**Powered walking trainer for rehabilitation clinics**

**Who and why**
- Clinics teach people to walk again after a stroke or spinal injury. Two or three staff now lift the patient's legs by hand.
- We want a lower limb exoskeleton: a powered leg frame, worn by the patient and supervised by one therapist from behind. We make 100 a year.

**Wearer and fit**
- Up to 100 kg, 1.60 to 1.90 m tall, hips 360 to 430 mm wide
- Own shoes, up to 100 mm wide at the ball
- One therapist refits it to the next wearer in 10 minutes, with hand tools
- Legs open 15° by hand for getting in; toes can be set 20° outward

**What it must do**
- Raise the wearer from a chair with hips and knees at 90°, with crutches for balance only
- Walk at 0.25 m/s in 400 mm steps, for one hour per charge
- Hips move from 15° back to 110° forward; knees from straight to 110°
- Cope with ramps of 1 in 12

**Limits**
- 27 kg ready to walk; nominal 48 V, no mains lead in use
- At most 90 mm outside the wearer's hip on each side, legs set straight, so that arms and crutches pass
- Indoor use, wiped down between wearers

**Safety**
- IEC 60601-1 and IEC 80601-2-78
- The wearer must not sink to the floor when power fails or the machine is stopped
- Gaps that close in motion stay under 8 mm where a finger can enter
- The therapist can hold the machine and stop it at the same time

**Cost**
- €25,000 to make, and at most €30,000 for tooling

The designer's answer:

## What standing up and standing on one leg demand

Standing up sets the drives. About 88 kg of the wearer and 24 kg of machine lie above the knees. I assume a forward lean that puts this mass 0.2 m behind them: 112 × 9.81 × 0.2 = 220 N m, or 110 N m a knee. Above the hips are about 68 + 17 kg, 0.25 m forward: 104 N m a hip.

Standing on one leg sets the frame. The foot's middle lies 85 mm inside the plane of the leg mechanism. If that leg's frame carried the whole wearer and the rest of the machine, that is 124 kg × 9.81 × 0.085 = 103 N m sideways. I design for 130 N m.

Walking sets the speed. A 400 mm step at 0.25 m/s takes 1.6 s and a swing about 1.3 s. The knee bends 60° in half of that, with a peak near 145°/s.

## A strong joint beside the hip, within 90 mm

| Drive | At the brief's limits | Result |
|---|---|---|
| Motor and strain wave gear on the joint axis | At hip and knee, motor, brake and encoder stack to 48 + 20 + 10 = 78 mm, leaving 12 mm for gear and bearings | Too wide at both with this motor; the gear is costly |
| Worm gear, about 110:1 | Roughly 40% efficient, so it needs about twice the motor | Too heavy |
| Ball screw along the limb, with links to a crank | Housing and side plates 40 mm thick | Chosen |

The 50 mm frameless motor gives 0.5 N m rated and 1.6 N m peak. On a 2.5 mm lead at 90%, the peak thrust is 2π × 0.9 × 1.6 / 0.0025 = 3.6 kN. The cranks are 45 mm at the hip and 50 mm at the knee.

| Joint | Needed at 90° | Available at 90° | Weakest ends of travel |
|---|---|---|---|
| Hip | 104 N m | 3.6 kN × 43 mm = 155 N m | 85 N m at 20° back |
| Knee | 110 N m | 3.6 kN × 41 mm = 147 N m | 100 N m straight, 111 N m at 110° |

I rate the drives at 140 and 130 N m peak. The weak ends lie outside the rise from a chair, or at its end, where little torque is needed.

In standing up, the wearer's weight pulls on links and screws, so neither can buckle under it. With the hip at 90° the slanted links also pull the nut sideways with 3.6 × 55/84 = 2.4 kN, and at 110° with 3.5 kN. A linear guide takes this, since the screw would bend. At 135° full thrust would give 3.6 × 89/45.6 = 7.0 kN, more than the 5.9 kN static that such a guide usually bears, so the controller must hold the hip to its rated 140 N m. That leaves 4.5 kN. No controller limits the hip's brake, though: before it slips, a load at 135° can put 3.8 × 89/45.6 = 7.4 kN on the guide. The stop at 110° that the hip still needs leaves 3.8 × 70/71.4 = 3.7 kN.

Each pivot has two needle bearings, 30 mm apart between centres. Sideways load and half the thrust give 130/0.030 + 1,800 = 6.1 kN at the knee. With the hip at 135° the links slant most. Even at full thrust, where they would pull with 3.6 × 100/45.6 = 7.9 kN, the sum is 8.3 kN. The bearings take 10.5 kN static.

## Joints that hold without power

A spring-applied 1.5 N m brake sits on each knee and hip motor. Ignoring friction it holds 2π × 1.5 / 0.0025 = 3.8 kN at the nut: at the knee 104 N m straight and 153 N m at 90°. A button on each brake frees its joint by hand, once the wearer is held.

Without hip brakes the trunk could tip forward when power fails, and only the therapist's hold on the handles would stop it. No one can be relied on for that. At 90° the hip's brake holds 3.8 kN × 43 mm = 163 N m against the 104 needed. With its steel shaft it adds 0.35 kg a side.

## Fitting the next wearer

Thigh length is about 0.245 of height, so it runs from 392 to 466 mm. The knee stands at 0.285 of height plus a 25 mm shoe sole: 481 to 566 mm. Telescopes with split clamps cover both. Swapping limb sections would need a stock of parts and more time.

- **Thigh:** a 22 × 3 mm steel rod gives 385 to 480 mm. Its collar also sets the toes outward.
- **Shank:** an 18 × 3.5 mm rod puts the knee 453 to 573 mm over the insole. At 130 N m it sees 130,000/487 = 267 MPa, and toughened 42CrMo4 yields at 650 MPa or more. Fatigue at the hole for its cross pin must still be worked out.
- **Hips:** two slides run in one beam. Each is 190 mm long, so at the narrowest setting they stop 4 mm apart, and at the widest 90 mm stays inside the beam.

A dog screw in a closed groove ends each rod's travel, so a loose clamp cannot drop a leg.

For getting in, a hinge below the hip opens sideways. An 8 mm steel pawl locks it 39 mm from its axis: 130/0.039 = 3.3 kN on about 72 mm², or 46 MPa.

## An ankle without a motor

A powered ankle would add 0.57 kg of motor, screw, guide and bearings at the end of each leg, before any housing. Ramps of 1 in 12 need only 4.8°, so springs suffice.

Two 187 N/mm die springs work one way each, through thrust screws that slide from 29 to 41 mm off the axis. Stiffness is 187 × 29² to 187 × 41² N mm/rad, or 2.7 to 5.5 N m a degree. The plungers stop after 7 mm, which is about 10° at the stiffest setting.

## The back: packs, harness and stop

Two 24 V packs in series give 48 V, and 57.4 V when full. They flank the spine, because behind it they would push the load and the therapist further back. Each slides down a T rail onto its plug and is held by one thumb screw.

The harness is clamped through the back plate into beam and rails, so the foam only cushions. The stop button sits between the handles, 42 mm from each. It stands 7 mm lower than they do, so a chair back meets the handles first.

## Making 100 a year without moulds

Carbon laminate would be lighter, but it needs moulds and hand work. The nylon parts alone have 27 shapes, so €30,000 would leave about €1,100 for each mould. The cost aim therefore picks milling and powder printing, and the machine pays in mass.

| Pieces | Material | Process and what it asks |
|---|---|---|
| Housings, side plates, knuckles, tubes, beam, feet | 7075-T6 | Milled from plate; open pockets with round corners |
| Links | 42CrMo4 | Laser-cut flat, eyes reamed |
| Yokes, pawls | 42CrMo4 | Milled from toughened bar |
| Telescope rods | 42CrMo4 | Drawn tube, ground outside |
| Pivot shafts | 303 stainless | Turned; non-magnetic beside the angle sensor's magnet |
| Caps, the drives' finger guards, shoe cradles, docks | PA12 | Powder printed, then vapour smoothed to seal it; no draft needed |
| Back and rear plates | 6061-T6 | Laser-cut |
| Heat sink, battery shells | 6063-T6 | Extruded; two dies, one for a hollow section |
| Straps, wraps | Fabric | Cut and sewn |

Side plates are reamed together with their housing, and at the knee with the thigh tube. They stay a numbered set, so a damaged plate means replacing the set.

Motors, brakes, screws, guides, bearings, encoders and packs are bought.

## Cables across moving joints

Each leg's main cable is braided. It arches over the hip, passes a ring and loops in front of the knee. The foot lead winds round the shank rod, which gives slack for the telescope. Two plug pairs under the thigh cover let the knee motor's wiring be unplugged.

## Assembly and service

1. Fit guide, screw and thrust bearings to each housing, then the motor, the brake, and last the encoder.
2. Add links, crank and finger guards, then close the side plates.
3. Build the back frame and clamp the hip drives' slides into its beam.
4. Join the upper thighs, the knee drives with their shanks, and the feet.
5. Lay the cables, close the covers, and add packs and harness.

The motor caps come off without opening a joint.

## Check against the brief

The model doesn't yet have the hip's stop at 110°, the extra finger guards or the wipeable faces or covers that this text calls for.

| Target | Verdict |
|---|---|
| 27 kg | **Missed:** about 31.7 kg, estimated; milled aluminium in place of laminate is part of the cause. The hip brakes and their steel shafts take 0.7 kg of it. Question to the buyer: will 31.7 kg do, or is laminate worth its moulds and hand work? How much it would save must first be worked out |
| 48 V, no mains lead | Met: two 24 V packs in series, carried on the back |
| 100 kg wearer | Pivots, pawl and shank rods pass the sideways load by calculation, the rods' fatigue excepted; guides, clamps and foot plates to be tested. Until the hip has its stop at 110°, its shut brake can overload the guide near 135° |
| 1.60 to 1.90 m | Met for leg lengths, by the proportions above; the shoulder straps move 104 mm up and down, to be tested with wearers of both heights |
| Hips 360 to 430 mm | Met: 348 to 444 mm between the pads |
| Shoes 100 mm | Met: 112 mm inside |
| Refit in 10 minutes | To be tested; eight clamp screws set width and leg length, two the toes, and four hold the shoulder straps |
| Open 15°, toes out 20° | Met: 22° and 30° |
| Joint travel | Met: hip 20° back to 135° forward, knee 0 to 110°; the nearer stop that the hip still needs leaves it 110° too |
| Standing up | Torque suffices by calculation; to be tested with wearers |
| 0.25 m/s | To be tested: the knee needs up to 3,040 rpm of 3,800 at 50 V, with little left on low packs. They must give 50 × 3,040/3,800 = 40 V before any load is counted; the speed under load at their cut-off must be worked out |
| One hour | To be tested: 12 Ah allows 12 A on average |
| Ramps 1 in 12 | Ankle travel met: about 10° each way against 4.8°; walking on ramps to be tested |
| 90 mm outside the hip | Met: 75 mm, at the thigh's cable cover |
| No sinking without power | Met by calculation for the rise from a chair: at 90° the brakes hold 153 N m a knee and 163 N m a hip, against 110 and 104 needed. Not shown for a stop in mid-step, when one knee carries all and holds 104 N m if straight: the torque needed there must be worked out; to be tested with wearers |
| Finger gaps under 8 mm | **Missed:** about 10 mm is open in the hip's screw groove, and about 15 mm under the ends of the ankle's rocker. At the shortest thigh the knee's cap also closes to about 2 mm from the hip drive at 135°; estimates. The knee's buffer ends it at 110° with about 5 mm open, where 130° would open about 11 mm. Before release, a stop must end the hip at the 110° asked too; the cap, some 100 mm from the hip's axis, then stays about 2 + 100 × sin 25° = 44 mm clear, too wide to pinch a finger. The stop's place must be worked out: on a shorter screw, as at the knee, the 20 mm buffer would strike the hip's hood, whose groove is 13 mm wide. Guards must close the groove and the rocker's ends; their shape must be worked out too, as the ends swing about 9 mm each way |
| Hold and stop together | Met: the button is 42 mm from each handle, so one hand can hold while the other presses |
| Wiping down | Not yet met for straps and pads, the rest to be tested: the printed nylon is sealed, since its pores would hold dirt and disinfectant. Fabric straps and foam pads can soak up both, so a wipeable face or washable covers must be chosen for them |
| IEC standards | To be tested |
| Cost | Not costed: parts and work must be priced against €25,000, and the dies against €30,000; served by bought drive parts, milling, printing and only two extrusion dies |

design.py (build123d, millimetres) builds the pieces and their assembly, and ends with product, the parts list, where each made piece names the folder of its shop programs. Part 1 of 5:

FILE: design.py
"""Leg pieces are drawn in a side view: x forward, y up, z to the wearer's right. Torso pieces have x forward, y left, z up.
Each hip and knee is driven by a brushless motor, a ball screw, a guided yoke and two links to a crank."""

import functools
import math
from bisect import bisect
from collections import defaultdict
from itertools import accumulate

from build123d import *


# ---------------------------------------------------------------- skeleton, settings and pose
THIGH, SHANK, ANKLE_HEIGHT, HALF_WIDTH = 430, 380, 95, 215
THIGH_RANGE, SHANK_RANGE, HALF_WIDTH_RANGE = (385, 480), (375, 495), (209, 257)  # hips of 360 to 456 between the angle sensors
HIP_RANGE, KNEE_RANGE, ANKLE_SWING = (-20, 135), (0, 110), 10
ABDUCTION_RANGE, ROTATION_RANGE = (-2, 22), (-5, 30)
POSE = {"right": (33, 56), "left": (-5, 2)}  # hip and knee flexion
ANKLE_REST = 7  # dorsiflexion at which both thrust screws touch their plungers
HIP_LEAN, KNEE_LEAN = 17, -8  # of each drive against the spine and the thigh
LEAD_IN, PRESS = 0.5, 0.02  # chamfer of a bore or spigot; interference of a bearing's seat
PIN_PRESS = {4: 0.01, 5: 0.02, 6: 0.02, 10: 0.03, 12: 0.03}  # a dowel's hole is reamed so much under size
DOWEL_LENGTH = 12  # of those that locate the side plates
# Their holes are reamed through housing, thigh tube and both plates, screwed together with a mandrel in the pivot's seats;
# the plates' holes are then opened to a slip fit, and the pieces stay together as a numbered set.

# ---------------------------------------------------------------- drives, about their pivots
CORE, PLATE, WALL, DRIVE_HALF = 17, 3, 8, 38  # half thickness of a housing, side plate, housing wall, half width
SKIN = CORE + PLATE
KNUCKLE, HUB_R, EYE_R, BOSS_R, CORNER = 11, 16, 10, 17, 4.5
PIVOT_D, PIVOT_RACE, PIVOT_SEAT, PIVOT_WIDTH, RACE_WIDTH = 17, 22, 28, 10, 11  # needle bearing HK2210 on an inner ring
PIVOT_Z, THRUST_WASHER_T, END_FLOAT, PIVOT_CAP_D, PIVOT_CAP_T = SKIN - PIVOT_WIDTH, 0.5, 0.05, 29, 3.5
HUB_FACE = PIVOT_Z - THRUST_WASHER_T - END_FLOAT
PIVOT_END = HUB_FACE + RACE_WIDTH
PIN_D, BUSH_D, LINK_Z, LINK_T, LINK_HALF, SPACER_D = 10, 12, 11.2, 4, 7, 7
SCREW_D, SCREW_LEAD, NUT_D, NUT_LENGTH, YOKE_HALF = 12, 2.5, 22, 22, 6
HEAD_BLOCK, THRUST_D, THRUST_WIDTH, THRUST_FLOOR = 24, 30, 9, 20  # angular contact bearings 7200
CAN_SPIGOT, THRUST_NIP = 1.5, 0.03  # a shim, picked to the measured gap, gives the outer rings this nip
RAIL_X, RAIL_TOP, CARRIAGE_X, CARRIAGE_HOLES = DRIVE_HALF - WALL, -29, 17, 10  # linear guide MGN12H
DRIVES = {  # offset of the screw, top of the housing, link length, crank radius, its angle at zero flexion and its sense
    "Hip": dict(offset=-70, top=172, link=100, arm=45, crank=160, sense=1, span=HIP_RANGE, screw=201, rail=160,
                rail_screws=(-34, -84, -134, -184), spacer=(30, 0), sensor=180, lean=HIP_LEAN, shroud=80, shroud_screws=[(21, 9), (29, 8.5)]),
    "Knee": dict(offset=47, top=285, link=196, arm=50, crank=52, sense=-1, span=KNEE_RANGE, screw=165, rail=140,
                 rail_screws=(-34, -84, -134, -159), spacer=(46, -5.5), sensor=75, lean=KNEE_LEAN, shroud=55, shroud_screws=[(22, 6), (31, 6)]),
}
PLATE_SCREWS = {"Hip": [(-104, -14), (-104, 26), (-104, 64), (-104, 120), (-36, 120), (-36, 82), (-6, 30)],
                "Knee": [(81, 200), (81, 140), (81, 84), (20, 240)]}
PLATE_DOWELS = {"Hip": [(-104, 6), (-36, 101)], "Knee": [(81, 108), (20, 255)]}  # carry the screw's thrust
HARD_STOP_D, HARD_STOP_BACK, OVERRUN = 12, 5, 1  # the crank meets it one degree past full extension
CAP_SCREWS = {"Hip": [(-104, 146), (-36, 146)], "Knee": [(81, 268), (81, 226)]}
# finger guards: a shroud turns with each crank and a hood rides on its links, close under the knee's nose and the hip sill's lip
SHROUD_RIM, SHROUD_START, SHROUD_Z, SHROUD_WALL, SHROUD_SKIN, PRINT_PLAY = 12, 6, CORE - 0.3, 2, 1.2, 0.2
KNEE_NOSE, SCREW_WAY, HIP_CRANK_END = (66, 25, 2.5), SCREW_D / 2 + 0.5, 52  # the hip's hood and shroud are grooved for the screw
SILL_T, SILL_END, SILL_LIP, SILL_TONGUE = 2.5, (-59.5, -35.75), (-54.5, -24), (-51.8, -15)
SILL_SCREWS, KNEE_SILL_SCREW = [(-99, -29), (-87, -32)], (17, 74)
SENSOR_EARS, SENSOR_SPREAD, SENSOR_HEIGHT = 25, 40, 9
CLIP = {"Hip": (-52, 98, -35), "Knee": (36, 219, -47)}  # place and direction of the leg cable's clip
CLIP_BORE, CLIP_EAR, CLIP_LENGTH = 9.5, 11.5, 20
CLIP_AXIS = CLIP_BORE / 2
BADGE, BADGE_D = (-68, 14), 50
SEAM_WIDTH, SEAM_DEPTH, BLOCK_SEAM = 1, 0.3, [(-153, 135), (-153, 40)]
KNEE_SEAM = [(85, 77), (70, 76), (60, 79.5), (42, 81.5), (36.5, 88), (36, 100)]  # the lower edge of the side skin
TUBE_SEAMS = [[(-48, 197), (10, 197), (10, 222)], [(-13, 93), (11, 93)]]  # round the clamp block, and over the end cap

# motor, along its axis from the top of the housing
CAN_D, STATOR_D, CAN_FLOOR, CAN_TOP, STATOR_SEAT, END_CAP_TOP = 54, 50, 5, 41, 19, 48
CAN_SCREWS = [(x, y) for x in (-18, 18) for y in (-9, 9)]
TIE_SCREWS = [(26.5, 12.5), (-26.5, -12.5)]
STACK_SCREWS = [(0, -15), (0, 15)]
BRAKE_D, BRAKE_PCD, BRAKE_NOTCH, STOP_WASHER_T = 52, 44, 20, 2.5
RELEASE_X, RELEASE_D, RELEASE_HEIGHT, RELEASE_WINDOW = 18.5, 14, 11, 19  # the brake's hand release, sunk in the cap's crown
WINDOW_Z, WINDOW_D, SET_SCREW_Z, BRAKE_HEIGHT, BRAKE_HUB, ENCODER_HEIGHT = 14, 13, 11, 20, 12, 10
STUB_D, KEY, KEY_LENGTH, KEY_SEAT, KEYWAY_TOP = 8, 2, 8, 2.8, 5  # keys DIN 6885 A 2 x 2 x 8 in the screw's end and under the brake's hub
KEYWAY, BRAKE_KEY_Z = (6, 16), END_CAP_TOP + 2 + BRAKE_HUB / 2
TAIL_D, TAIL_WIDTH, WAVE_HEIGHT = 16, 5, 0.8  # ball bearing 688, which slides in its seat against a wave spring

# slotted caps: rows along the motor's axis (height, across from, to, thick from, to, fullness, widest line)
CAP_WALL, CAP_PORT = 2, 18
CAP_ROWS = {
    "Hip": [(-58, -5, 5, -21, 21, 2.4, 0), (-40, -19, 19, -26, 26, 2.5, 0), (-20, -31, 31, -29, 29, 2.7, 0),
            (2, -36, 36, -30, 30, 3, 0), (56, -36, 36, -30, 30, 3, 0), (82, -35, 35, -29, 29, 3, 0)],
    "Knee": [(-64, 0, 10, -21, 21, 2.4, 0), (-44, -13, 20, -26, 26, 2.5, 0), (-22, -27, 30, -29, 29, 2.7, 0),
             (2, -35, 35, -30, 30, 2.9, 0), (54, -35, 35, -30, 30, 2.9, 0), (89, -35, 31, -29, 29, 2.7, 0)],
}
CAP_END = {"Hip": (13, "flat"), "Knee": (20, "dome")}
VENT_PITCH, VENT_WIDTH = 9, 3

# ---------------------------------------------------------------- upper thigh, from the hip pivot
ABDUCTION_Y, TONGUE, TONGUE_END, FORK, STOP_RADIUS, STOP_D = -62, 10, -109, 23, 20, 6
FORK_FLOOR, FORK_BASE, FORK_STEP = -113, 27, -96
SWIVEL_TOP, SWIVEL_END, SWIVEL_HALF, SWIVEL_PIN_Y, SWIVEL_CLAMP = -118, -160, 15, -126, (-26, -149)
PAWL_T, PAWL_PLAY, PAWL_PIVOT, PAWL_TAIL, PAWL_TAIL_R, PAWL_SPRING_Y, PAWL_SWING = 8, 0.06, (21, -121), (29.5, -142), 5, -135, 24.5
PAWL_THUMB, THUMB_R, THUMB_Z = (15, -140), 6.5, (19.5, 22.5, 36)  # the release stands out sideways, behind the knee cap and the cable; its arm and top
NOSE_X, NOSE_Y, PAWL_WINDOW = 4, (-107, -95), (-111, -86.5)  # the pawl's nose, in a notch of the knuckle's tongue
PAWL_SPRING_D, PAWL_SPRING_WIRE, PAWL_SPRING_COILS, PAWL_SPRING_FITTED, PAWL_SPRING_FREE, PAWL_SPRING_SEAT = 5, 0.6, 10, 16.5, 20, 13.5
PAWL_FLAT, PAWL_FLAT_TOP = PAWL_TAIL[0] - PAWL_TAIL_R, PAWL_SPRING_Y + 4  # a face square to the spring's pocket
GUARD_Y, GUARD_END, GUARD_T, GUARD_SCREWS = -76, -133, 4, [(-6, -116), (6, -116)]
CUFF_SCREWS, CUFF_SEAT = [(-18.5, -102.5), (-18.5, -115), (18.5, -106)], 7
RING_X, RING_Y, RING_R = 40, -73, 10
THIGH_ROD_D, THIGH_ROD_WALL, THIGH_ROD_LENGTH, ROD_PLAY, DOG_D = 22, 3, 207, 0.06, 4
GROOVE_DEPTH, TICK_WIDTH, TICK_DEPTH = 1.8, 1, 0.3
THIGH_CUFF, THIGH_CUFF_R, THIGH_CUFF_T, THIGH_CUFF_END, THIGH_STRAP_Y = (8, -116), 88, 5, -181, -153
THIGH_STRAP_SCREWS, THIGH_PAD_ARC = [(58, -153), (90, -153), (122, -143)], (40, 140)  # angle round the thigh, height
STRAP_WASHER_D, STRAP_WASHER_T, SQUEEZE = 20, 1.5, 0.5  # a washer or clamp bar sinks so far into a strap

# ---------------------------------------------------------------- lower thigh and shank, from the knee pivot
TUBE_HALF, TUBE_BOTTOM, TUBE_TOP, TUBE_CLAMP, TUBE_DOG_Y = 15, 80, 224, (-29, 207), 165
LUG_SCREW = (-43, 8)  # x and z of the bright head on top of the clamp
TUBE_SCREWS, TUBE_DOWELS = [(22, 89), (26, 128), (30, 186), (38, 214)], [(24, 104), (26, 214)]
TUBE_POCKET, TUBE_POCKET_WIDTH = (90, 189), 10  # lightens it between the side plates
COVER_X, COVER_Y, COVER_HEIGHT, COVER_FOOT = (11, 49), (94, 226), 20, 3.5
COVER_SCREWS = [(44.5, 100), (17, 204), (44.5, 204)]
LEG_BOARD, LEG_BOARD_SIZE, LEG_BOARD_HOLES = (30, 160), (22, 56), [(0, -16), (0, 16)]
LEAD_HOLE = (29, 201)  # the knee sensor's lead crosses the thigh here
SHANK_HALF, SHANK_END, SHANK_BORE, SHANK_CLAMP, SHANK_DOG_Y = 13, -232, 191, (-20, -221), -175
SHANK_ROD_D, SHANK_ROD_WALL, SHANK_ROD_LENGTH = 18, 3.5, 308
BOW_Y, BOW_PITCH = -114, 18  # the upper strap begins 57 below the knee, clear of a seated thigh; a third row of holes sets it lower still
BOW_T, BOW_HEEL, BOW_FRONT = 10, -21, 74
BOW_SCREWS = [(x, y) for x in (-14, 14) for y in (-BOW_PITCH / 2, BOW_PITCH / 2)]
SHIN_CUFF, SHIN_CUFF_R, SHIN_CUFF_T, SHIN_STRAP_STEP, SHIN_SCREWS = (5, -85), 58, 5, 32, (-8, 8)
SHIN_STRAP_START, SHIN_TAB_START, SHIN_STRAP_SCREW, SHIN_SHELL_EDGE = -20, 55, 42, 55  # angles round the shin, outward of the front

# ---------------------------------------------------------------- ankle and foot, from the ankle pivot
SOCKET_FLOOR, SOCKET_TOP, SOCKET_PIN = 25, 55, 40
ROCKER, ROCKER_Y, ANKLE_HALF, CHEEK_T, SOCKET_HALF, ANKLE_PIN, ANKLE_BUSH = 50, (-6, 8), 13, 5, 14.3, 12, (14, 25)
# A thrust screw in each arm of the rocker bears on a sprung plunger, which works one way only and ends the swing when it bottoms.
# Slid along its slot it sets 2.7 to 5.5 N m a degree; turned, it sets the resting angle from 0 to 12 degrees, and the stop moves with it
ADJUSTER_X, ADJUSTER_LENGTH, ADJUSTER_BALL, NUT_WAY, KNOB_Y, KNOB_R, KNOB_T = (29, 41), 35, 3, 6.6, (17.5, 29), 10, 12
SPRING_X, SPRING_D, SPRING_BORE, SPRING_FITTED, SPRING_WELL, WELL_TOP = 33, 25, 12.5, 42.5, 46.5, -16.5  # ISO 10243, 44 long when free
PLUNGER_TOP, PLUNGER_HEAD, PLUNGER_STROKE, PLUNGER_PILOT, PLUNGER_TONGUE, CHEEK_POCKET = -12, 6, 7, 8, 5, 3
SPRING_TOP = PLUNGER_TOP - PLUNGER_HEAD
SPRING_FLOOR = SPRING_TOP - SPRING_FITTED
CHEEK_SCREWS = [(35.5, -69), (-2, -69), (-56, -52), (-54, -26)]
FOOT_SCREWS = [(x, z) for x in (-42, 27, 44) for z in (-8, 8)]
TREAD_T, FOOT_T, FOOT_SKIN, WING_T, WING_EDGE, WING_END = 4, 8, 2, 11, -22.5, 70  # the plate is thickest under the ankle
MAT_T, INSOLE_T, CUSHION_T, SLEEVE_D, SLEEVE_T, SLEEVE_GRIP = 1, 4, 3, 11, 2.7, 0.4
FOOT_TOP, WING_TOP = (TREAD_T + thickness - ANKLE_HEIGHT for thickness in (FOOT_T, WING_T))
FOOT_POCKETS = [[(-68, -16), (-48, -43), (-30, -43), (-30, 30), (-68, 30)], [(-25, -43), (18, -48), (18, 18), (-25, 18)],  # about the sole's middle
                [(23, -49), (68, -53), (68, -5), (23, -5)], [(73, -53), (118, -53), (118, -5), (73, -5)],
                [(123, -57), (165, -54), (165, -3), (123, -3)], [(123, 3), (165, 3), (165, 46), (123, 50)],
                [(170, -52), (212, -32), (221, -3), (170, -3)], [(170, 3), (221, 3), (209, 26), (170, 46)]]
SOLE_Z, HEEL_X, HEEL_R, WAIST_X, BALL_X, BALL_R, CRADLE_WALL, CRADLE_END, INSTEP_X = -85, -23, 52, 60, 140, 62, 6, 116, 87
CRADLE_SCREWS = [(x, s * (r - CRADLE_WALL / 2)) for x, r in ((HEEL_X - 4, HEEL_R), (63, BALL_R), (111, BALL_R)) for s in (-1, 1)]
INSTEP_SCREWS, INSTEP_SCREW_Y, INSTEP_TOP, INSTEP_CLAMP_T, FOOT_SOCKET = (-16, 0, 16), 12, 79, 2, (-58, -27)
LADDER_HALF, LADDER_T, LADDER_LIFT, TOOTH_PITCH = 10, 2.5, 5.6, 3

# ---------------------------------------------------------------- torso, from the middle of the hip axis
BACK_X, SHEET, CASE_REAR, CASE_HALF, RAIL_T, CASE_TOP = -143, 3, -203, 88, 8, 575
BEAM_Z, BEAM_HALF, BEAM_WALL, SLIDE_X, SLIDE_HALF, SLIDE_LENGTH = 74, 140, 10, (-185, -155), 44, 190
BEAM_BOTTOM, BEAM_TOP = BEAM_Z - SLIDE_HALF - BEAM_WALL, BEAM_Z + SLIDE_HALF + BEAM_WALL
SLIDE_FLOOR, WIDTH_CLAMP_Y, WIDTH_CLAMP_Z, SLIDE_SCREW_Z, SLIDE_DOWEL_X, SLIDE_DOWEL_Z = 9, 115, 20, 32, -161, 29
SLIDE_DOWEL_DEPTH, DOWEL_FLOAT = 8, 0.5  # one dowel enters a hole, the other a slot that points at it
KEEPER_Y, KEEPER_HALF, KEEPER_T = (58, 132), 8, 5  # bars that close the beam's channel behind each slide
BLOCK_SCREWS, BLOCK_FACE_SCREWS = [(v, z) for v in (76, 105) for z in (-10, 10)], [(-158, 72), (-158, 92)]
BLOCK_POCKET, BLOCK_POCKET_DEPTH = (65, 114), 20  # a cross between those four bolts, shut by the hip housing
RAIL_Y = CASE_HALF - RAIL_T / 2
RAIL_FOOT_T, RAIL_FOOT_TOP = 15, 165  # each rail's foot takes one hip's torque off the beam
LACING_BAR, LACING_D, GLAND_D = (-149, 222), 8, 20
RAIL_FRONT_SCREWS, RAIL_REAR_SCREWS, REAR_COVER_SCREWS = (350,), (175, 360, 460, 560), (74, 320)
WRAP_SCREWS, LIFTER_SCREW = (66, 123, 170, 205, 250, 300), 560  # hold the harness to beam and rails
SHOULDER_ROW = tuple(range(388, 519, 26))  # a shoulder strap is clamped at any two neighbours, for the wearer's height
SHOULDER_SCREWS, SHOULDER_DROP = SHOULDER_ROW[-2:], SHOULDER_ROW[-2] - SHOULDER_ROW[0]
BEAM_REAR_SCREWS = (BEAM_BOTTOM + BEAM_WALL / 2, BEAM_TOP - BEAM_WALL / 2)
BEAM_FRONT_SCREWS = [(y, z) for y in (-60, 60) for z in BEAM_REAR_SCREWS]
GLAND_X, LEG_GLAND_Z, HIP_GLAND_Z = -168, 152, 196
BATTERY_X, BATTERY_Z, BATTERY_HALF, BATTERY_OUT, BATTERY_HEIGHT = -173, 250, 31, 80, 300
BATTERY_WALL, BATTERY_FOOT, BATTERY_LID = 1.5, 24, 3
DOCK_SCREWS, DOCK_SOCKET_Y, DOCK_LATCH_Y, DOCK_SHELF = (22, 145, 268), 26, 48, 20
TEE_FACE, TEE_FOOT, TEE_TOP, TEE_TAPER, TEE_LEAD = 10, 14, 290, 12, (3, 1)  # the dock's rail, and the lead-in of its tip and of the slot's mouth
POLES, POLE_D, POLE_LENGTH = [(x, DOCK_SOCKET_Y) for x in (-6, 6)], 4, 8
HANDLE_Y, HANDLE_Z, HANDLE_D, HANDLE_REACH, HANDLE_BEND = 64, (362, 507), 14, 44, 28
SINK_HALF, SINK_Z, SINK_BASE, SINK_HEIGHT, FIN_PITCH = 46, (205, 325), 5, 15, 9
SINK_SCREWS = [(y, z) for y in (-22.5, 22.5) for z in (215, 315)]
FIN_SCREWS, FIN_SCREW_SEAT, COVER_SEAM = [(-55, 212), (55, 212)], 17, 194  # the rear cover's screws beside the fins, and its seam under them
STANDOFF = 5
BOARDS = {"Servo drive": (72, 96), "Power board": (146, 90), "Computer board": (100, 70)}
BOARD_PLACES = {"Servo drive": [(y, z) for y in (-38.5, 38.5) for z in (184, 286)],
                "Power board": [(0, 392)], "Computer board": [(0, 484)]}
BOARD_T, BOARD_MARGIN = 1.6, 4.5
TOP_SCREWS, TILT_AXIS, TILT, TILT_LUG = (-190, -156), (-232, 572), 48, 15
POWER_SWITCH, PANEL_HOLE = (-168, -55), 16.2  # IEC 60947-5-1
STOP_Z, POD_HEIGHT, POD_T = 443, 24, 3  # the stop button faces the therapist between the handles
POD_SCREWS = [(y, 0) for y in (-19, 19)]
RESISTOR, RESISTOR_SIZE, RESISTOR_SCREWS = (48, 540), (60, 26, 13), (-26, 26)  # the rear plate is its heat sink
HOLDER_T, HOLDER_MAGNETS, MAGNET_D, MAGNET_T = 3, [(-38, 0), (38, 0)], 10, 2
TETHER_PORT, TETHER_X = (-46, 538), 30
BUZZER_HOLES = [(y, z) for y in range(-14, 15, 7) for z in (531, 538, 545)]
CONTROLLER, CONTROLLER_LIFT, SCREEN, SCREEN_X, KEYS_X = (150, 84, 24), 12, (78, 60), -22, 48
CONTROLLER_SCREWS = [(x, y) for x in (-68, 68) for y in (-35, 35)]
KEYS = [(0, 22), (-8, 6), (8, 6), (0, -10)]
BACK_T, FOAM_T, CLOTH_T = 2, 12, 4
BACK_FACE = BACK_X + BACK_T
PAD_FRONT = BACK_FACE + FOAM_T + CLOTH_T

# ---------------------------------------------------------------- textiles: width, thickness, and the way along them
WRAP_R, WRAP_REAR_R, WRAP_T, WRAP_WIDTH, WRAP_Z, BELT_T, BELT_TURN = 90, 66, 5, 130, (117, 250), 1.5, 60
WRAP_START, WRAP_HALF, WRAP_FRONT, CLAMP_T = 72, 165, 105, 3
WRAP_CORNER = (BACK_FACE + WRAP_REAR_R + WRAP_T, WRAP_HALF - WRAP_REAR_R - WRAP_T)  # the centre of its bend behind the flank
WRAP_FLANK, WRAP_BELLY = WRAP_FRONT - WRAP_R - WRAP_T - WRAP_CORNER[0], WRAP_HALF - WRAP_R - WRAP_T
SHOULDER_Y, SHOULDER_Z, SHOULDER_T, SHOULDER_WIDTH, SHOULDER_RISE, SHOULDER_SLANT = 88, 480, 5, 55, 50, 38
WRAP_SLOTS = [[(RAIL_Y - WRAP_START, y) for y in ends] for ends in ((-53, -45), (-6, 6), (45, 53))]  # one wrap fits all four places
SHOULDER_HOLES = [(z - SHOULDER_Z, RAIL_Y - SHOULDER_Y) for z in SHOULDER_SCREWS]
SHOULDER_TOP, LIFTER_WIDTH, LIFTER_LAP, LIFTER_R, LIFTER_RUN = SHOULDER_Z + 2 * SHOULDER_RISE + SHOULDER_T, 25, 12, 5, 46
LOCK_BAR_R, LOCK_TONGUE = 2, 2  # of a ladder lock: the bar that its webbing doubles round, and the thickness of the tongue that is sewn on
# a shoulder strap winds round the ribs and ends in a ladder lock, whose flank strap draws the loop up to 180 shorter
FLANK_R, FLANK_END, FLANK_X, FLANK_Z = 34, 278, -39, (53, 270)
FLANK_START = WRAP_HALF + BELT_T + LOCK_TONGUE - SHOULDER_Y - FLANK_R
CHEST_X, CHEST_Z, D_RING_Y, LOOP_X = 38, 445, -28, -7
BELT_SIDE = [("bend", BELT_TURN, WRAP_REAR_R + WRAP_T), ("run", WRAP_FLANK), ("bend", 90, WRAP_R + WRAP_T)]
STRAPS = {
    "Torso wrap": (WRAP_WIDTH, WRAP_T, [("run", WRAP_CORNER[1] - WRAP_START), ("bend", 90, WRAP_REAR_R), ("run", WRAP_FLANK), ("bend", 90, WRAP_R),
                                        ("run", WRAP_BELLY - 0.5)]),
    "Torso belt": (50, BELT_T, [*BELT_SIDE, ("run", 2 * WRAP_BELLY), *BELT_SIDE[::-1]]),
    "Shoulder strap": (SHOULDER_WIDTH, SHOULDER_T, [("run", SHOULDER_RISE), ("bend", 90, SHOULDER_RISE), ("run", CHEST_X - BACK_FACE - 160),
                                                    ("bend", 90, 100), ("run", 6), ("turn", SHOULDER_SLANT, 50), ("run", 100)]),
    "Lifter strap": (LIFTER_WIDTH, BELT_T, [("run", SHOULDER_TOP - LIFTER_R - LIFTER_SCREW + LIFTER_LAP), ("bend", 90, LIFTER_R), ("run", LIFTER_RUN),
                                            ("bend", -176, LOCK_BAR_R), ("run", 60), ("bend", -25, 30), ("run", 17)]),
    "Flank strap": (LIFTER_WIDTH, BELT_T, [("run", 20), ("bend", 25, 7.3), ("bend", -25, 7.3), ("run", FLANK_Z[1] - FLANK_Z[0] - 27),
                                           ("bend", 178, LOCK_BAR_R), ("run", 70)]),
    "Chest tail": (20, BELT_T, [("run", 100)]),
    "Chest strap": (20, BELT_T, [("run", 30), ("bend", 30, 20), ("run", 30), ("bend", -30, 30), ("run", 18)]),
    "D ring tab": (30, BELT_T, [("run", 12), ("bend", 62, 1.5), ("run", 1.6), ("bend", -124, 2.1), ("run", 1.6), ("bend", 62, 1.5), ("run", 12)]),
    "Belt loop tab": (38, BELT_T, [("run", 9), ("bend", 50, 1.5), ("run", 1.85), ("bend", -100, 1.6), ("run", 1.85), ("bend", 50, 1.5), ("run", 9)]),
    "Thigh strap": (55, 4, [("bend", 359, THIGH_CUFF_R - 4)]),
    "Thigh tab": (45, 2, [("bend", 190, THIGH_CUFF_R)]),  # closes on thighs of up to 700 round
    "Thigh pad": (55, 6, [("bend", THIGH_PAD_ARC[1] - THIGH_PAD_ARC[0], THIGH_CUFF_R - 10)]),
    "Shin strap": (50, 4, [("bend", 359, SHIN_CUFF_R)]),
    "Shin tab": (42, 2, [("bend", 240, SHIN_CUFF_R + 4)]),  # laps 180 as drawn, and still 65 on a calf of 450 round
    "Shin pad": (126, 6, [("bend", 140, SHIN_CUFF_R - SHIN_CUFF_T - 6)]),
    "Instep strap": (54, 3, [("run", 34), ("bend", 90, 42), ("run", 2 * (BALL_R - 42)), ("bend", 50, 42)]),
    "Ladder strap": (2 * LADDER_HALF, LADDER_T, [("run", INSTEP_TOP + LADDER_LIFT - 41), ("bend", 90, 41), ("run", BALL_R - 4)]),
}

# ---------------------------------------------------------------- plugs: their nets from pin 1 on
PINS = {"power": "GND +48V", "motor": "U V W", "brake": "BRAKE_P BRAKE_N", "encoder": "+5V GND DATA_A DATA_B", "angle": "+5V GND ANGLE",
        "bus": "+5V GND CANH CANL", "drive bus": "+5V GND CANH CANL ENABLE", "logic": "+5V GND BEAT CHARGE ARMED ARM ENABLE",
        "stop": "+12V RUN", "resistor": "DUMP_P DUMP_N", "switch": "VFUSED VLOGIC", "foot": "+3V3 TOE +3V3 HEEL"}
JUNCTIONS = {"motor": ("MR30", 27, 165, 13), "signals": ("PicoBlade 6", 38, 180, 10)}  # plug, place on the thigh and height over it
MOUNT_HEIGHT = 3.5

PITCH = {2: 0.4, 2.5: 0.45, 3: 0.5, 4: 0.7, 5: 0.8, 6: 1, 8: 1.25, 10: 1.5}
CLEARANCE = {2.5: 2.9, 3: 3.4, 4: 4.5, 5: 5.5, 6: 6.6, 8: 9}
X, Y, Z = Vector(1, 0, 0), Vector(0, 1, 0), Vector(0, 0, 1)
CUT = Mode.SUBTRACT


# ================================================================ sketches and features
HOLES, BLANKS, BUILDING = defaultdict(list), {}, []  # each piece's hole table, and its body before drilling


def piece(make):
    """Builds a piece once, and files its hole table under the function's name."""
    @functools.cache
    @functools.wraps(make)
    def built():
        BUILDING.append(make.__name__)
        part = make()
        BLANKS.setdefault(BUILDING.pop(), part)
        return part
    return built


def other_hand(make):
    """The mirror image of a piece in its own XY plane."""
    with BuildPart() as p:
        add(make())
        mirror(about=Plane.XY, mode=Mode.REPLACE)
    BLANKS[BUILDING[-1]] = BLANKS[make.__name__].mirror(Plane.XY)
    HOLES[BUILDING[-1]] = [{**h, **{k: Vector(h[k].X, h[k].Y, -h[k].Z) for k in ("at", "way")}} for h in HOLES[make.__name__]]
    return p.part


def polar(radius, angle, centre=(0, 0)):
    return centre[0] + radius * math.cos(math.radians(angle)), centre[1] + radius * math.sin(math.radians(angle))


def swung(point, angle):
    return (*polar(math.hypot(*point[:2]), math.degrees(math.atan2(point[1], point[0])) + angle), *point[2:])


def belt(*wheels):
    """The outline that runs anticlockwise round circles (x, y, r); a negative radius is a hollow, 0 a sharp corner."""
    lines = []
    for (x0, y0, r0), (x1, y1, r1) in zip(wheels, wheels[1:] + wheels[:1]):
        slope = math.atan2(y1 - y0, x1 - x0) - math.asin((r1 - r0) / math.hypot(x1 - x0, y1 - y0))
        c, s = math.cos(slope), math.sin(slope)
        lines.append(((x0 + r0 * s, y0 - r0 * c), (x1 + r1 * s, y1 - r1 * c), (c, s), r1))
    with BuildSketch() as sketch:
        with BuildLine():
            for (start, end, heading, radius), following in zip(lines, lines[1:] + lines[:1]):
                Line(start, end)
                if radius:
                    TangentArc(end, following[0], tangent=heading)
        make_face()
    return sketch.sketch


def outline(*corners, r=0):
    """A polygon whose corners (x, y) are rounded by r, or by their own third number."""
    with BuildSketch() as sketch:
        with BuildLine():
            Polyline(*[c[:2] for c in corners], close=True)
        make_face()
        for corner in corners:
            if radius := corner[2] if len(corner) > 2 else r:
                fillet(sketch.vertices().sort_by_distance((*corner[:2], 0))[0], radius)
    return sketch.sketch


def oblong(x0, x1, y0, y1, r=0):
    return outline((x0, y0), (x1, y0), (x1, y1), (x0, y1), r=r)


def symmetric(*corners, r):
    """An outline from the corners of one half."""
    return outline(*[(side * y, *rest) for side in (1, -1) for y, *rest in corners[::side]], r=r)


def discs(d, *centres):
    with BuildSketch() as sketch:
        with Locations(*(centres or [(0, 0)])):
            Circle(d / 2)
    return sketch.sketch


def slot(a, b, width):
    return belt((*a, width / 2), (*b, width / 2))


def arc_slot(centre, radius, start, sweep, width):
    with BuildSketch() as sketch:
        with BuildLine(mode=Mode.PRIVATE):
            arc = CenterArc(centre, radius, start, sweep)
        SlotArc(arc, width)
    return sketch.sketch


def sector(centre, inner, outer, start, end):
    with BuildSketch() as sketch:
        with BuildLine():
            for radius in (inner, outer):
                CenterArc(centre, radius, start, end - start)
            for angle in (start, end):
                Line(polar(inner, angle, centre), polar(outer, angle, centre))
        make_face()
    return sketch.sketch


def grown(shape, by):
    with BuildSketch() as sketch:
        add(shape)
        offset(amount=by)
    return sketch.sketch


def pad(sketch, low, high, along="z", mode=Mode.ADD):
    """Extrudes a sketch from low to high along an axis; the sketch lies in the two other axes, in the order x, y, z."""
    plane, way = {"x": (Plane.YZ, X), "y": (Plane.XZ, Y), "z": (Plane.XY, Z)}[along]
    extrude(Pos(way * low) * plane.location * sketch, amount=high - low, dir=way, mode=mode)


def spin(*profile, mode=Mode.ADD):
    """Revolves a profile of (radius, z) about z."""
    revolve(Plane.XZ * outline(*profile), Axis.Z, mode=mode)


def rims(p, axis=Axis.Z, ends=(0, -1)):
    return [edge for end in ends for face in p.faces().filter_by(axis).group_by(axis)[end] for edge in face.outer_wire().edges()]


def holes(p, points, way, d, depth, kind="drill", blind=False, sink=0, pitch=None):
    """Holes from points along way: "drill", "ream" (H7), "match" (reamed with the mating pieces), "flat" (a counterbore), or "tap".
    sink is the mouth's diameter."""
    BLANKS.setdefault(BUILDING[-1], p.part)
    pitch = pitch or PITCH.get(d)
    profile = [(0, 0), *([(sink / 2, 0), (d / 2, (sink - d) / 2)] if sink else [(d / 2, 0)]), (d / 2, depth)]
    core, run_out = (d - pitch) / 2 if kind == "tap" else 0, depth + 2 * (pitch or 0)
    profile += [(core, depth), (core, run_out), (0, run_out + 0.36 * core)] if core and blind else [(0, depth)]
    cutter = Solid.revolve((Plane.XZ * outline(*profile)).face(), 360, Axis.Z)
    add([Plane(point, z_dir=way).location * cutter for point in points], mode=CUT)
    HOLES[BUILDING[-1]] += [dict(at=Vector(point), way=way, d=d, depth=depth, kind=kind, blind=blind or kind == "flat", sink=sink, pitch=pitch)
                            for point in points]


def tapped(p, points, way, d, depth, blind=True, pitch=None):
    holes(p, points, way, d, depth, "tap", blind, pitch=pitch)


def reamed(p, points, way, d, depth, blind=False):
    holes(p, points, way, d, depth, "ream", blind, sink=d + 2 * LEAD_IN)


def pinned(p, points, way, d, depth, blind=False):
    reamed(p, points, way, d - PIN_PRESS[d], depth, blind)


def matched(p, points, way, d, depth):
    holes(p, points, way, d, depth, "match", sink=d + 2 * LEAD_IN)


def countersunk(p, points, way, screw, depth):
    holes(p, points, way, CLEARANCE[screw], depth, sink=2.24 * screw)  # ISO 10642


def counterbored(p, points, way, screw, depth, head):
    holes(p, points, way, {5: 10, 6: 11, 8: 15}[screw], head, "flat")
    holes(p, [Vector(point) + way * head for point in points], way, CLEARANCE[screw], depth - head)


def pinch(p, centre, saw, at, screw, half, head):
    """A split clamp: a saw cut 2 wide in the middle plane, and the screw that draws it shut."""
    counterbored(p, [(*at, half)], -Z, screw, half, head) if head else holes(p, [(*at, half)], -Z, CLEARANCE[screw], half)
    HOLES[BUILDING[-1]][-1].update(kind="flat", blind=True)
    tapped(p, [(*at, 0)], -Z, screw, half, blind=False)
    pad(discs(saw, centre), -1, 1, mode=CUT)
    HOLES[BUILDING[-1]].append(dict(at=Vector(*centre, 1), way=-Z, d=saw, depth=2, kind="slit"))


def seam(points, face):
    """A fine groove through points, in a face that looks along z."""
    for ends in zip(points, points[1:]):
        pad(slot(*ends, SEAM_WIDTH), *sorted((face, face - math.copysign(SEAM_DEPTH, face))), mode=CUT)


def level(points, z):
    return [(x, y, z) for x, y in points]


def strap_stations(name):
    """The frame at the start of each stretch of a strap (x along it, z through it), and the axis that the stretch curves about."""
    _, thickness, way = STRAPS[name]
    here, stations = Location(), []
    for kind, amount, *radius in way:
        if kind == "run":
            axis, step = None, Pos(amount, 0, 0)
        else:
            sign = math.copysign(1, amount)
            centre, about = (Y * sign * radius[0], Z * sign) if kind == "turn" else (Z * (thickness * (sign > 0) + sign * radius[0]), Y * -sign)
            axis, step = Axis(centre, about).located(here), Pos(centre) * Location((0, 0, 0), about, abs(amount)) * Pos(-centre)
        stations.append((here, axis, abs(amount)))
        here = here * step
    return stations


def strap_length(name, stretches):
    _, thickness, way = STRAPS[name]
    return sum(math.radians(abs(amount)) * (radius[0] + thickness / 2) if radius else amount for _, amount, *radius in way[:stretches])


def strap_end(name):
    """The end of the underside of a strap that ends in a straight run."""
    here, _, amount = strap_stations(name)[-1]
    return (here * Pos(amount, 0, 0)).position


def strap(name):
    width, thickness, _ = STRAPS[name]
    section = Plane.YZ * oblong(-width / 2, width / 2, 0, thickness)
    with BuildPart() as p:
        for here, axis, amount in strap_stations(name):
            if axis:
                revolve(here * section, axis, amount)
            else:
                extrude(here * section, amount=amount, dir=here.x_axis.direction)
    return p.part


def plain(sketch, low, high, along="z"):
    with BuildPart() as p:
        pad(sketch, low, high, along)
    return p.part


@functools.cache
def ring(bore, outside, length):
    with BuildPart() as p:
        pad(discs(outside), 0, length)
        pad(discs(bore), 0, length, mode=CUT)
    return p.part


def linkage(kind, flexion):
    """The crank pin, the height of the yoke and the direction of the links, at a flexion of the joint."""
    drive = DRIVES[kind]
    pin = polar(drive["arm"], drive["crank"] + drive["sense"] * flexion)
    across = drive["offset"] - pin[0]
    rise = math.sqrt(drive["link"] ** 2 - across ** 2)
    return pin, pin[1] + rise, math.degrees(math.atan2(rise, across))


def hard_stop(kind):
    """The centre of the round stop on the crank's flank, which keeps the joint from overstretching and the links from their dead centre."""
    drive = DRIVES[kind]
    angle = drive["crank"] + drive["sense"] * (drive["span"][0] - OVERRUN)
    normal = angle - drive["sense"] * math.degrees(math.acos((HUB_R - EYE_R) / drive["arm"]))
    return polar(EYE_R + HARD_STOP_D / 2, normal, polar(HARD_STOP_BACK, normal - drive["sense"] * 90, polar(drive["arm"], angle)))


def on_crank(kind, points):
    """Points (along a crank, across it toward its limb) in the limb's own frame."""
    drive = DRIVES[kind]
    return [swung((x, drive["sense"] * y), drive["crank"] + drive["lean"]) for x, y in points]


def crank_pin(kind):
    return on_crank(kind, [(DRIVES[kind]["arm"], 0)])[0]


def plate_dowels(kind):
    return PLATE_DOWELS[kind] + ([hard_stop(kind)] if kind == "Hip" else [])


def brake_screws():
    return [polar(BRAKE_PCD / 2, angle) for angle in (30, 150, 270)]


def on_knee_drive(points):
    return [swung(point, -KNEE_LEAN) for point in points]


def on_hip_drive(points):
    return [swung(point, -HIP_LEAN) for point in points]


def sensor_screws(direction):
    return [polar(SENSOR_EARS, direction + side * SENSOR_SPREAD) for side in (-1, 1)]


def clip_screw(kind):
    *centre, direction = CLIP[kind]
    return polar(CLIP_EAR, direction - 90, centre)


def board_holes(name):
    return [(sx * (BOARDS[name][0] / 2 - BOARD_MARGIN), sy * (BOARDS[name][1] / 2 - BOARD_MARGIN)) for sx in (-1, 1) for sy in (-1, 1)]


STANDOFFS = [(y + dy, z + dz) for name, places in BOARD_PLACES.items() for y, z in places for dy, dz in board_holes(name)]


# ================================================================ lofted skins
def rib(x, y0, y1, z0, z1, n, mid, slope, side):
    """The outline across X at x: y0 to y1 wide at height mid, z0 to z1 high. n: 2 an ellipse, 3 full, 6 nearly square; (above, below) if they differ. Both halves lean in from mid by slope, the draft."""
    y, half, edges = (y0 + y1) / 2, (y1 - y0) / 2, []
    for high, power in zip((z1 - mid, z0 - mid), n if isinstance(n, tuple) else (n, n)):
        if abs(high) < 1e-6:
            edges.append(Edge.make_line((x, y1, mid), (x, y0, mid)))
            continue
        lean = min(slope * abs(high), 0.6 * half)
        turns = [k * math.pi / 400 for k in range(401)]
        rise = [abs(math.sin(t)) ** (2 / power) if 0 < k < 400 else 0 for k, t in enumerate(turns)]
        fine = [Vector(x, y + (half - lean * r) * math.copysign(abs(math.cos(t)) ** (2 / power), math.cos(t)), mid + high * r) for t, r in zip(turns, rise)]
        run = [0, *accumulate((b - a).length for a, b in zip(fine, fine[1:]))]
        spots = [(bisect(run, s := run[-1] * k / 12) - 1, s) for k in range(1, 12)]
        points = [fine[0], *(fine[i] + (fine[i + 1] - fine[i]) * ((s - run[i]) / (run[i + 1] - run[i])) for i, s in spots), fine[-1]]
        ways = [Vector(0, -lean, way * high).normalized() * (run[-1] / 12) for way in (1, -1)]
        edges.append(Edge.make_spline(points, ways, parameters=list(range(13)), scale=False))
    return Wire([edges[side < 0], Edge.make_line((x, y0, mid), (x, y1, mid))] if side else edges)


def closing(s, depth, how):
    """Rows that close the end s over depth: a "dome", a barrel about "y" or "z" (which narrows at its tip, for draft), or "flat" with an edge of that radius."""
    x, y0, y1, z0, z1, n, mid = s
    y, out = (y0 + y1) / 2, []
    for f in (0.12, 0.2, 0.3, 0.4, 0.5, 0.6, 0.7, 0.8, 0.87, 0.93, 0.97, 0.99, 1):
        fy, fz = {"dome": (f, f), "y": (1, f), "z": (f, 1 - (1 - f) ** 4 * 1.3), "flat": (1, 1)}[how]
        edge = abs(depth) * (1 - f) * (how == "flat")
        out.append((x + depth * (1 - math.sqrt(1 - f * f)), y + (y0 - y) * fy + edge, y + (y1 - y) * fy - edge, mid + (z0 - mid) * fz + edge, mid + (z1 - mid) * fz - edge, n, mid))
    return out


def even(rows):
    """Rows at even steps, on curves that pass through the given ones and never overshoot them: a loft through uneven sections bulges."""
    flat = [(*r[:5], *(r[5] if isinstance(r[5], tuple) else (r[5], r[5])), r[6]) for r in rows]
    steps = [math.hypot(b[0] - a[0], max(abs(v - u) for u, v in zip(a[1:5], b[1:5]))) for a, b in zip(flat, flat[1:])]
    rates = [[(v - u) / h for u, v in zip(a, b)] for a, b, h in zip(flat, flat[1:], steps)]
    slopes = [rates[0], *([2 * p * q / (p + q) if p * q > 0 else 0 for p, q in zip(a, b)] for a, b in zip(rates, rates[1:])), rates[-1]]
    out, count = [], min(max(round(sum(steps) / 15), 20), 40)
    for i in range(count):
        s, k = i * sum(steps) / (count - 1), 0
        while k < len(steps) - 1 and s > steps[k]:
            s, k = s - steps[k], k + 1
        t, h = s / steps[k], steps[k]
        r = [(1 + 2 * t) * (1 - t) ** 2 * a + t * (1 - t) ** 2 * h * p + t * t * (3 - 2 * t) * b + t * t * (t - 1) * h * q for a, b, p, q in zip(flat[k], flat[k + 1], slopes[k], slopes[k + 1])]
        out.append((*r[:5], (r[5], r[6]), r[7]))
    return out


def laid(rows, wall, start, end, past):
    rows = [(*r[:5], r[5] if len(r) > 5 else 2.5, r[6] if len(r) > 6 else (r[3] + r[4]) / 2) for r in rows]
    if wall:
        slope = lambda k, i: (rows[min(k + 1, len(rows) - 1)][i] - rows[max(k - 1, 0)][i]) / (rows[min(k + 1, len(rows) - 1)][0] - rows[max(k - 1, 0)][0])
        rows = [(r[0], *(r[i] + wall * math.hypot(1, slope(k, i)) * (1 if i % 2 else -1) for i in range(1, 5)), *r[5:]) for k, r in enumerate(rows)]
    for way, how in ((1, start), (-1, end)):
        first, rest = (rows[0], rows[1:]) if way > 0 else (rows[-1], rows[-2::-1])
        first = (first[0] + way * (wall if how else -past * bool(wall)), *first[1:])
        rows = ((closing(first, way * max(how[0] - wall, 1), how[1]) if how else [first]) + rest)[::way]
    return even(rows)


def sculpted(rows, wall=0.0, start=None, end=None, side=0, past=1.0, draft=1.5, at=Plane.XY):
    """A smooth solid along X through rows (x, y0, y1, z0, z1, n, mid); n and mid may be left off; mid = z0 (a flat bottom) is for solid bodies with square or dome ends only.
    start, end: (depth, "dome", "y", "z" or "flat") closes that end inside the first or last x, round or with an edge radius, and the next row lies further in than depth; None cuts it square and leaves it open.
    With wall: the room inside, which runs past an open end. side: 1 or -1 gives only what lies above or below mid; a room then reaches 1 past it, so that a half shell is the one less the other. at: where X, Y and Z lie."""
    rows = [(*r[:6], r[6] - side * bool(wall)) for r in laid(rows, wall, start, end, past)]
    near = [(rows[max(k - 1, 0)], rows[min(k + 1, len(rows) - 1)]) for k in range(len(rows))]
    steep = [min(math.hypot(1, max(abs(b[1] - a[1]), abs(b[2] - a[2])) / (b[0] - a[0])), 4) for a, b in near]
    return Solid.make_loft([at * rib(*r, math.tan(math.radians(draft)) * s, side) for r, s in zip(rows, steep)])


# ================================================================ hip and knee drives
def housing_holes(p, kind):
    drive = DRIVES[kind]
    u, top, out = drive["offset"], drive["top"], math.copysign(1, drive["offset"])
    reamed(p, [(u, top, 0)], -Y, THRUST_D, THRUST_FLOOR, blind=True)
    holes(p, [(u, top - THRUST_FLOOR, 0)], -Y, 24, 1, "flat")  # the shoulder touches the outer ring only
    holes(p, [(u, top - THRUST_FLOOR - 1, 0)], -Y, 15, HEAD_BLOCK - THRUST_FLOOR - 1)
    tapped(p, [(u + x, top, z) for x, z in CAN_SCREWS], -Y, 4, 9)
    tapped(p, [(u + x, top, -z) for x, z in TIE_SCREWS], -Y, 3, 9)
    countersunk(p, [(u + out * DRIVE_HALF, top + y, 0) for y in drive["rail_screws"]], X * -out, 4, WALL)
    matched(p, level(plate_dowels(kind), CORE), -Z, 4 - PIN_PRESS[4], 2 * CORE)  # a short dowel in each end keeps both plates in line
    for side in (-1, 1):
        tapped(p, level(PLATE_SCREWS[kind], side * CORE), Z * -side, 4, 9)
        tapped(p, level(CAP_SCREWS[kind], side * CORE), Z * -side, 3, 9)


@piece
def make_hip_housing():
    u, top = DRIVES["Hip"]["offset"], DRIVES["Hip"]["top"]
    rear, front, roof = u - DRIVE_HALF, u + DRIVE_HALF, top - HEAD_BLOCK - CORNER
    with BuildPart() as p:
        pad(belt((rear, -21, 0), (rear + WALL, -21, 0), (rear + WALL + CORNER, roof, -CORNER), (front - WALL - CORNER, roof, -CORNER),
                 (front + 20, 74, 20 + WALL), (*hard_stop("Hip"), HARD_STOP_D / 2), (*PLATE_SCREWS["Hip"][-1], WALL / 2), (front + 20, 74, -20),
                 (front - 3, top - 3, 3), (rear + 3, top - 3, 3)), -CORE, CORE)
        housing_holes(p, "Hip")
        tapped(p, [(rear, v, z) for v, z in BLOCK_SCREWS], X, 6, WALL, blind=False)
    return p.part


@piece
def make_knee_housing():
    u, top = DRIVES["Knee"]["offset"], DRIVES["Knee"]["top"]
    rear, front, roof = 16, u + DRIVE_HALF, top - HEAD_BLOCK - CORNER
    with BuildPart() as p:
        pad(belt((rear + WALL / 2, 236, WALL / 2), (rear + WALL + CORNER, roof, -CORNER), (front - WALL - CORNER, roof, -CORNER),
                 (front - 20, 66, WALL - 20), KNEE_NOSE, (front - 20, 75, 20), (front - 3, top - 3, 3), (rear + 3, top - 3, 3)),
            -CORE, CORE)
        housing_holes(p, "Knee")
    return p.part


def side_plate(p, kind, shape):
    pad(shape, CORE, SKIN)
    chamfer(rims(p, ends=(-1,)), 0.8)
    pad(discs(2 * BOSS_R), PIVOT_Z, CORE)
    reamed(p, [(0, 0, SKIN)], -Z, PIVOT_SEAT - 2 * PRESS, PIVOT_WIDTH)  # the drawn cup is held by its fit
    holes(p, level(PLATE_SCREWS[kind], CORE), Z, CLEARANCE[4], PLATE)
    holes(p, level(CAP_SCREWS[kind], CORE), Z, CLEARANCE[3], PLATE)
    matched(p, level(plate_dowels(kind), CORE), Z, 4, PLATE)
    tapped(p, level([*sensor_screws(DRIVES[kind]["sensor"]), clip_screw(kind)], SKIN), -Z, 3, PLATE, blind=False)

@piece
def make_hip_plate_right():
    u, top = DRIVES["Hip"]["offset"], DRIVES["Hip"]["top"]
    rear, front = u - DRIVE_HALF, u + DRIVE_HALF
    with BuildPart() as p:
        side_plate(p, "Hip", belt((0, 0, 21), (front + 20, 74, -20), (front - 3, top - 3, 3), (rear + 3, top - 3, 3),
                                  (rear + 16, -21, 16), (-26, -17, 20)))
        holes(p, level(SILL_SCREWS, CORE), Z, CLEARANCE[3], PLATE)
    return p.part


@piece
def make_knee_plate_right():
    top, front = DRIVES["Knee"]["top"], DRIVES["Knee"]["offset"] + DRIVE_HALF
    with BuildPart() as p:
        side_plate(p, "Knee", belt((0, 0, 23), (35, 1, 24), (front - 20, 75, 20), (front - 3, top - 3, 3), (19, top - 3, 3), (9, 236, -7),
                                   *on_knee_drive([(17, TUBE_TOP - 5, 4), (1, 84, -12), (-11, 44, 12)])))
        countersunk(p, level(on_knee_drive(TUBE_SCREWS), SKIN), -Z, 4, PLATE)
        matched(p, level(on_knee_drive(TUBE_DOWELS), CORE), Z, 6, PLATE)
        pinned(p, [(*hard_stop("Knee"), CORE)], Z, PIN_D, PLATE)
        holes(p, level(on_knee_drive([KNEE_SILL_SCREW]), CORE), Z, CLEARANCE[3], PLATE)
        holes(p, level(on_knee_drive([LEAD_HOLE]), SKIN), -Z, 8, PLATE, sink=9)
        posts = [(LEG_BOARD[0] + x, LEG_BOARD[1] + y) for x, y in LEG_BOARD_HOLES]
        tapped(p, level(on_knee_drive(COVER_SCREWS + posts), SKIN), -Z, 2.5, PLATE, blind=False)
        seam(KNEE_SEAM, SKIN)
    return p.part


@piece
def make_knee_stop():
    half = [(HARD_STOP_D / 2, CORE), (PIN_D / 2, CORE), (PIN_D / 2, SKIN - LEAD_IN), (PIN_D / 2 - LEAD_IN, SKIN), (0, SKIN)]
    with BuildPart() as p:  # its spigots are pressed into the side plates, and its shoulders keep it between them
        spin(*[(r, -z) for r, z in half[::-1]], *half)
    return p.part


@piece
def make_hip_sill():
    with BuildPart() as p:  # closes the hip drive under the screw; its lip wipes the shroud and hood, and its tongue their groove
        pad(sector((-92, -21), 16 - SILL_T, 16, 182, 270), -CORE, CORE)
        pad(slot((-92, SILL_END[1]), SILL_END, SILL_T) + slot(SILL_END, SILL_LIP, SILL_T), -CORE, CORE)
        pad(slot(SILL_LIP, SILL_TONGUE, SILL_T), 1 - SCREW_WAY, SCREW_WAY - 1)
        pad(discs(8, *SILL_SCREWS), -CORE, CORE)
        pad(discs(2.3, *SILL_SCREWS), -CORE, CORE, mode=CUT)
    return p.part


@piece
def make_knee_sill():
    (x, y), stop = KNEE_SILL_SCREW, swung(hard_stop("Knee"), KNEE_LEAN)
    with BuildPart() as p:  # closes the back of the knee from the thigh tube to the hub, and is seated on the hard stop
        pad(oblong(x - 4, x + 4, y - 4, TUBE_BOTTOM - PRINT_PLAY, 1), -CORE, CORE)
        pad(slot((x, y), polar(7, 130, stop), SILL_T) + slot(polar(7, 175, stop), (5, 27), SILL_T), -CORE, CORE)
        pad(sector(stop, 5, HARD_STOP_D / 2 + SILL_T, 70, 200), -CORE, CORE)
        pad(discs(HARD_STOP_D + 2 * PRINT_PLAY, stop) + discs(2.3, KNEE_SILL_SCREW), -CORE, CORE, mode=CUT)
    return p.part


def crank_shroud(kind, limb, bottom, groove=0):
    """Half of a smooth drum about the pivot, which fills the mouth behind the crank and covers the links' eyes. It is cut off flat at bottom."""
    drive = DRIVES[kind]
    rim, screws = drive["arm"] + SHROUD_RIM, on_crank(kind, drive["shroud_screws"])

    def fan(inner, outer, start):
        ends = sorted(drive["crank"] + drive["lean"] + drive["sense"] * angle for angle in (start, drive["shroud"]))
        return sector((0, 0), inner, outer, *ends) & oblong(-2 * rim, 2 * rim, bottom, 2 * rim)

    with BuildPart() as p:
        pad(fan(BOSS_R, rim, SHROUD_START), groove, SHROUD_Z)
        pad(grown(fan(5, rim, -20), -SHROUD_WALL), groove and groove + SHROUD_WALL, SHROUD_Z - SHROUD_SKIN, mode=CUT)
        if groove:
            pad(fan(BOSS_R, HIP_CRANK_END, 2 * SHROUD_START), 0, groove)
            pad(grown(fan(5, HIP_CRANK_END, -20), -SHROUD_WALL), 0, groove + SHROUD_WALL, mode=CUT)
        pad(grown(limb, PRINT_PLAY), 0, KNUCKLE, mode=CUT)
        pad(discs(2 * EYE_R - 0.4, crank_pin(kind)), 0, SHROUD_Z - SHROUD_SKIN, mode=CUT)
        pad(belt((0, 0, HUB_R - 0.5), (*crank_pin(kind), EYE_R - 0.5)), SHROUD_Z - SHROUD_SKIN, SHROUD_Z)
        pad(slot(*screws, 8), KNUCKLE, SHROUD_Z)
        pad(discs(2 * BOSS_R + 2) + discs(PIN_D + 2 * PRINT_PLAY, crank_pin(kind)), 0, SHROUD_Z, mode=CUT)
        countersunk(p, level(screws, SHROUD_Z), -Z, 3, SHROUD_Z - KNUCKLE)
    return p.part


@piece
def make_hip_shroud_right():
    return crank_shroud("Hip", knuckle_outline(), ABDUCTION_Y + KNUCKLE + 2, SCREW_WAY)


@piece
def make_knee_shroud_right():
    return crank_shroud("Knee", shank_outline(), SHANK_END)


def link_hood(kind, shape, blade, groove):
    """Sits on the link spacer, with a flange on the edge of each link. The groove passes the hip's screw or the knee's rail."""
    with BuildPart() as p:
        pad(shape, -SHROUD_Z, SHROUD_Z)
        for side in (-1, 1):
            pad(blade, *sorted((side * LINK_Z, side * SHROUD_Z)), mode=CUT)
        pad(groove, -SCREW_WAY, SCREW_WAY, mode=CUT)
        pad(discs(SPACER_D + PRINT_PLAY, DRIVES[kind]["spacer"]), -LINK_Z, LINK_Z, mode=CUT)
    return p.part


@piece
def make_hip_hood():
    face = outline((13, 4.6), (32.5, -6.7, 4), (39, 4), (68, -2), (68, 18.8, 2), (50, 23.2, 60), (13, 14.2), r=1)  # the path of the sill's lip
    return link_hood("Hip", face, oblong(0, 70, -10, LINK_HALF + PRINT_PLAY), outline((10, 7.6), (29, 11.3), (70, 0.8), (70, 30), (10, 30)))
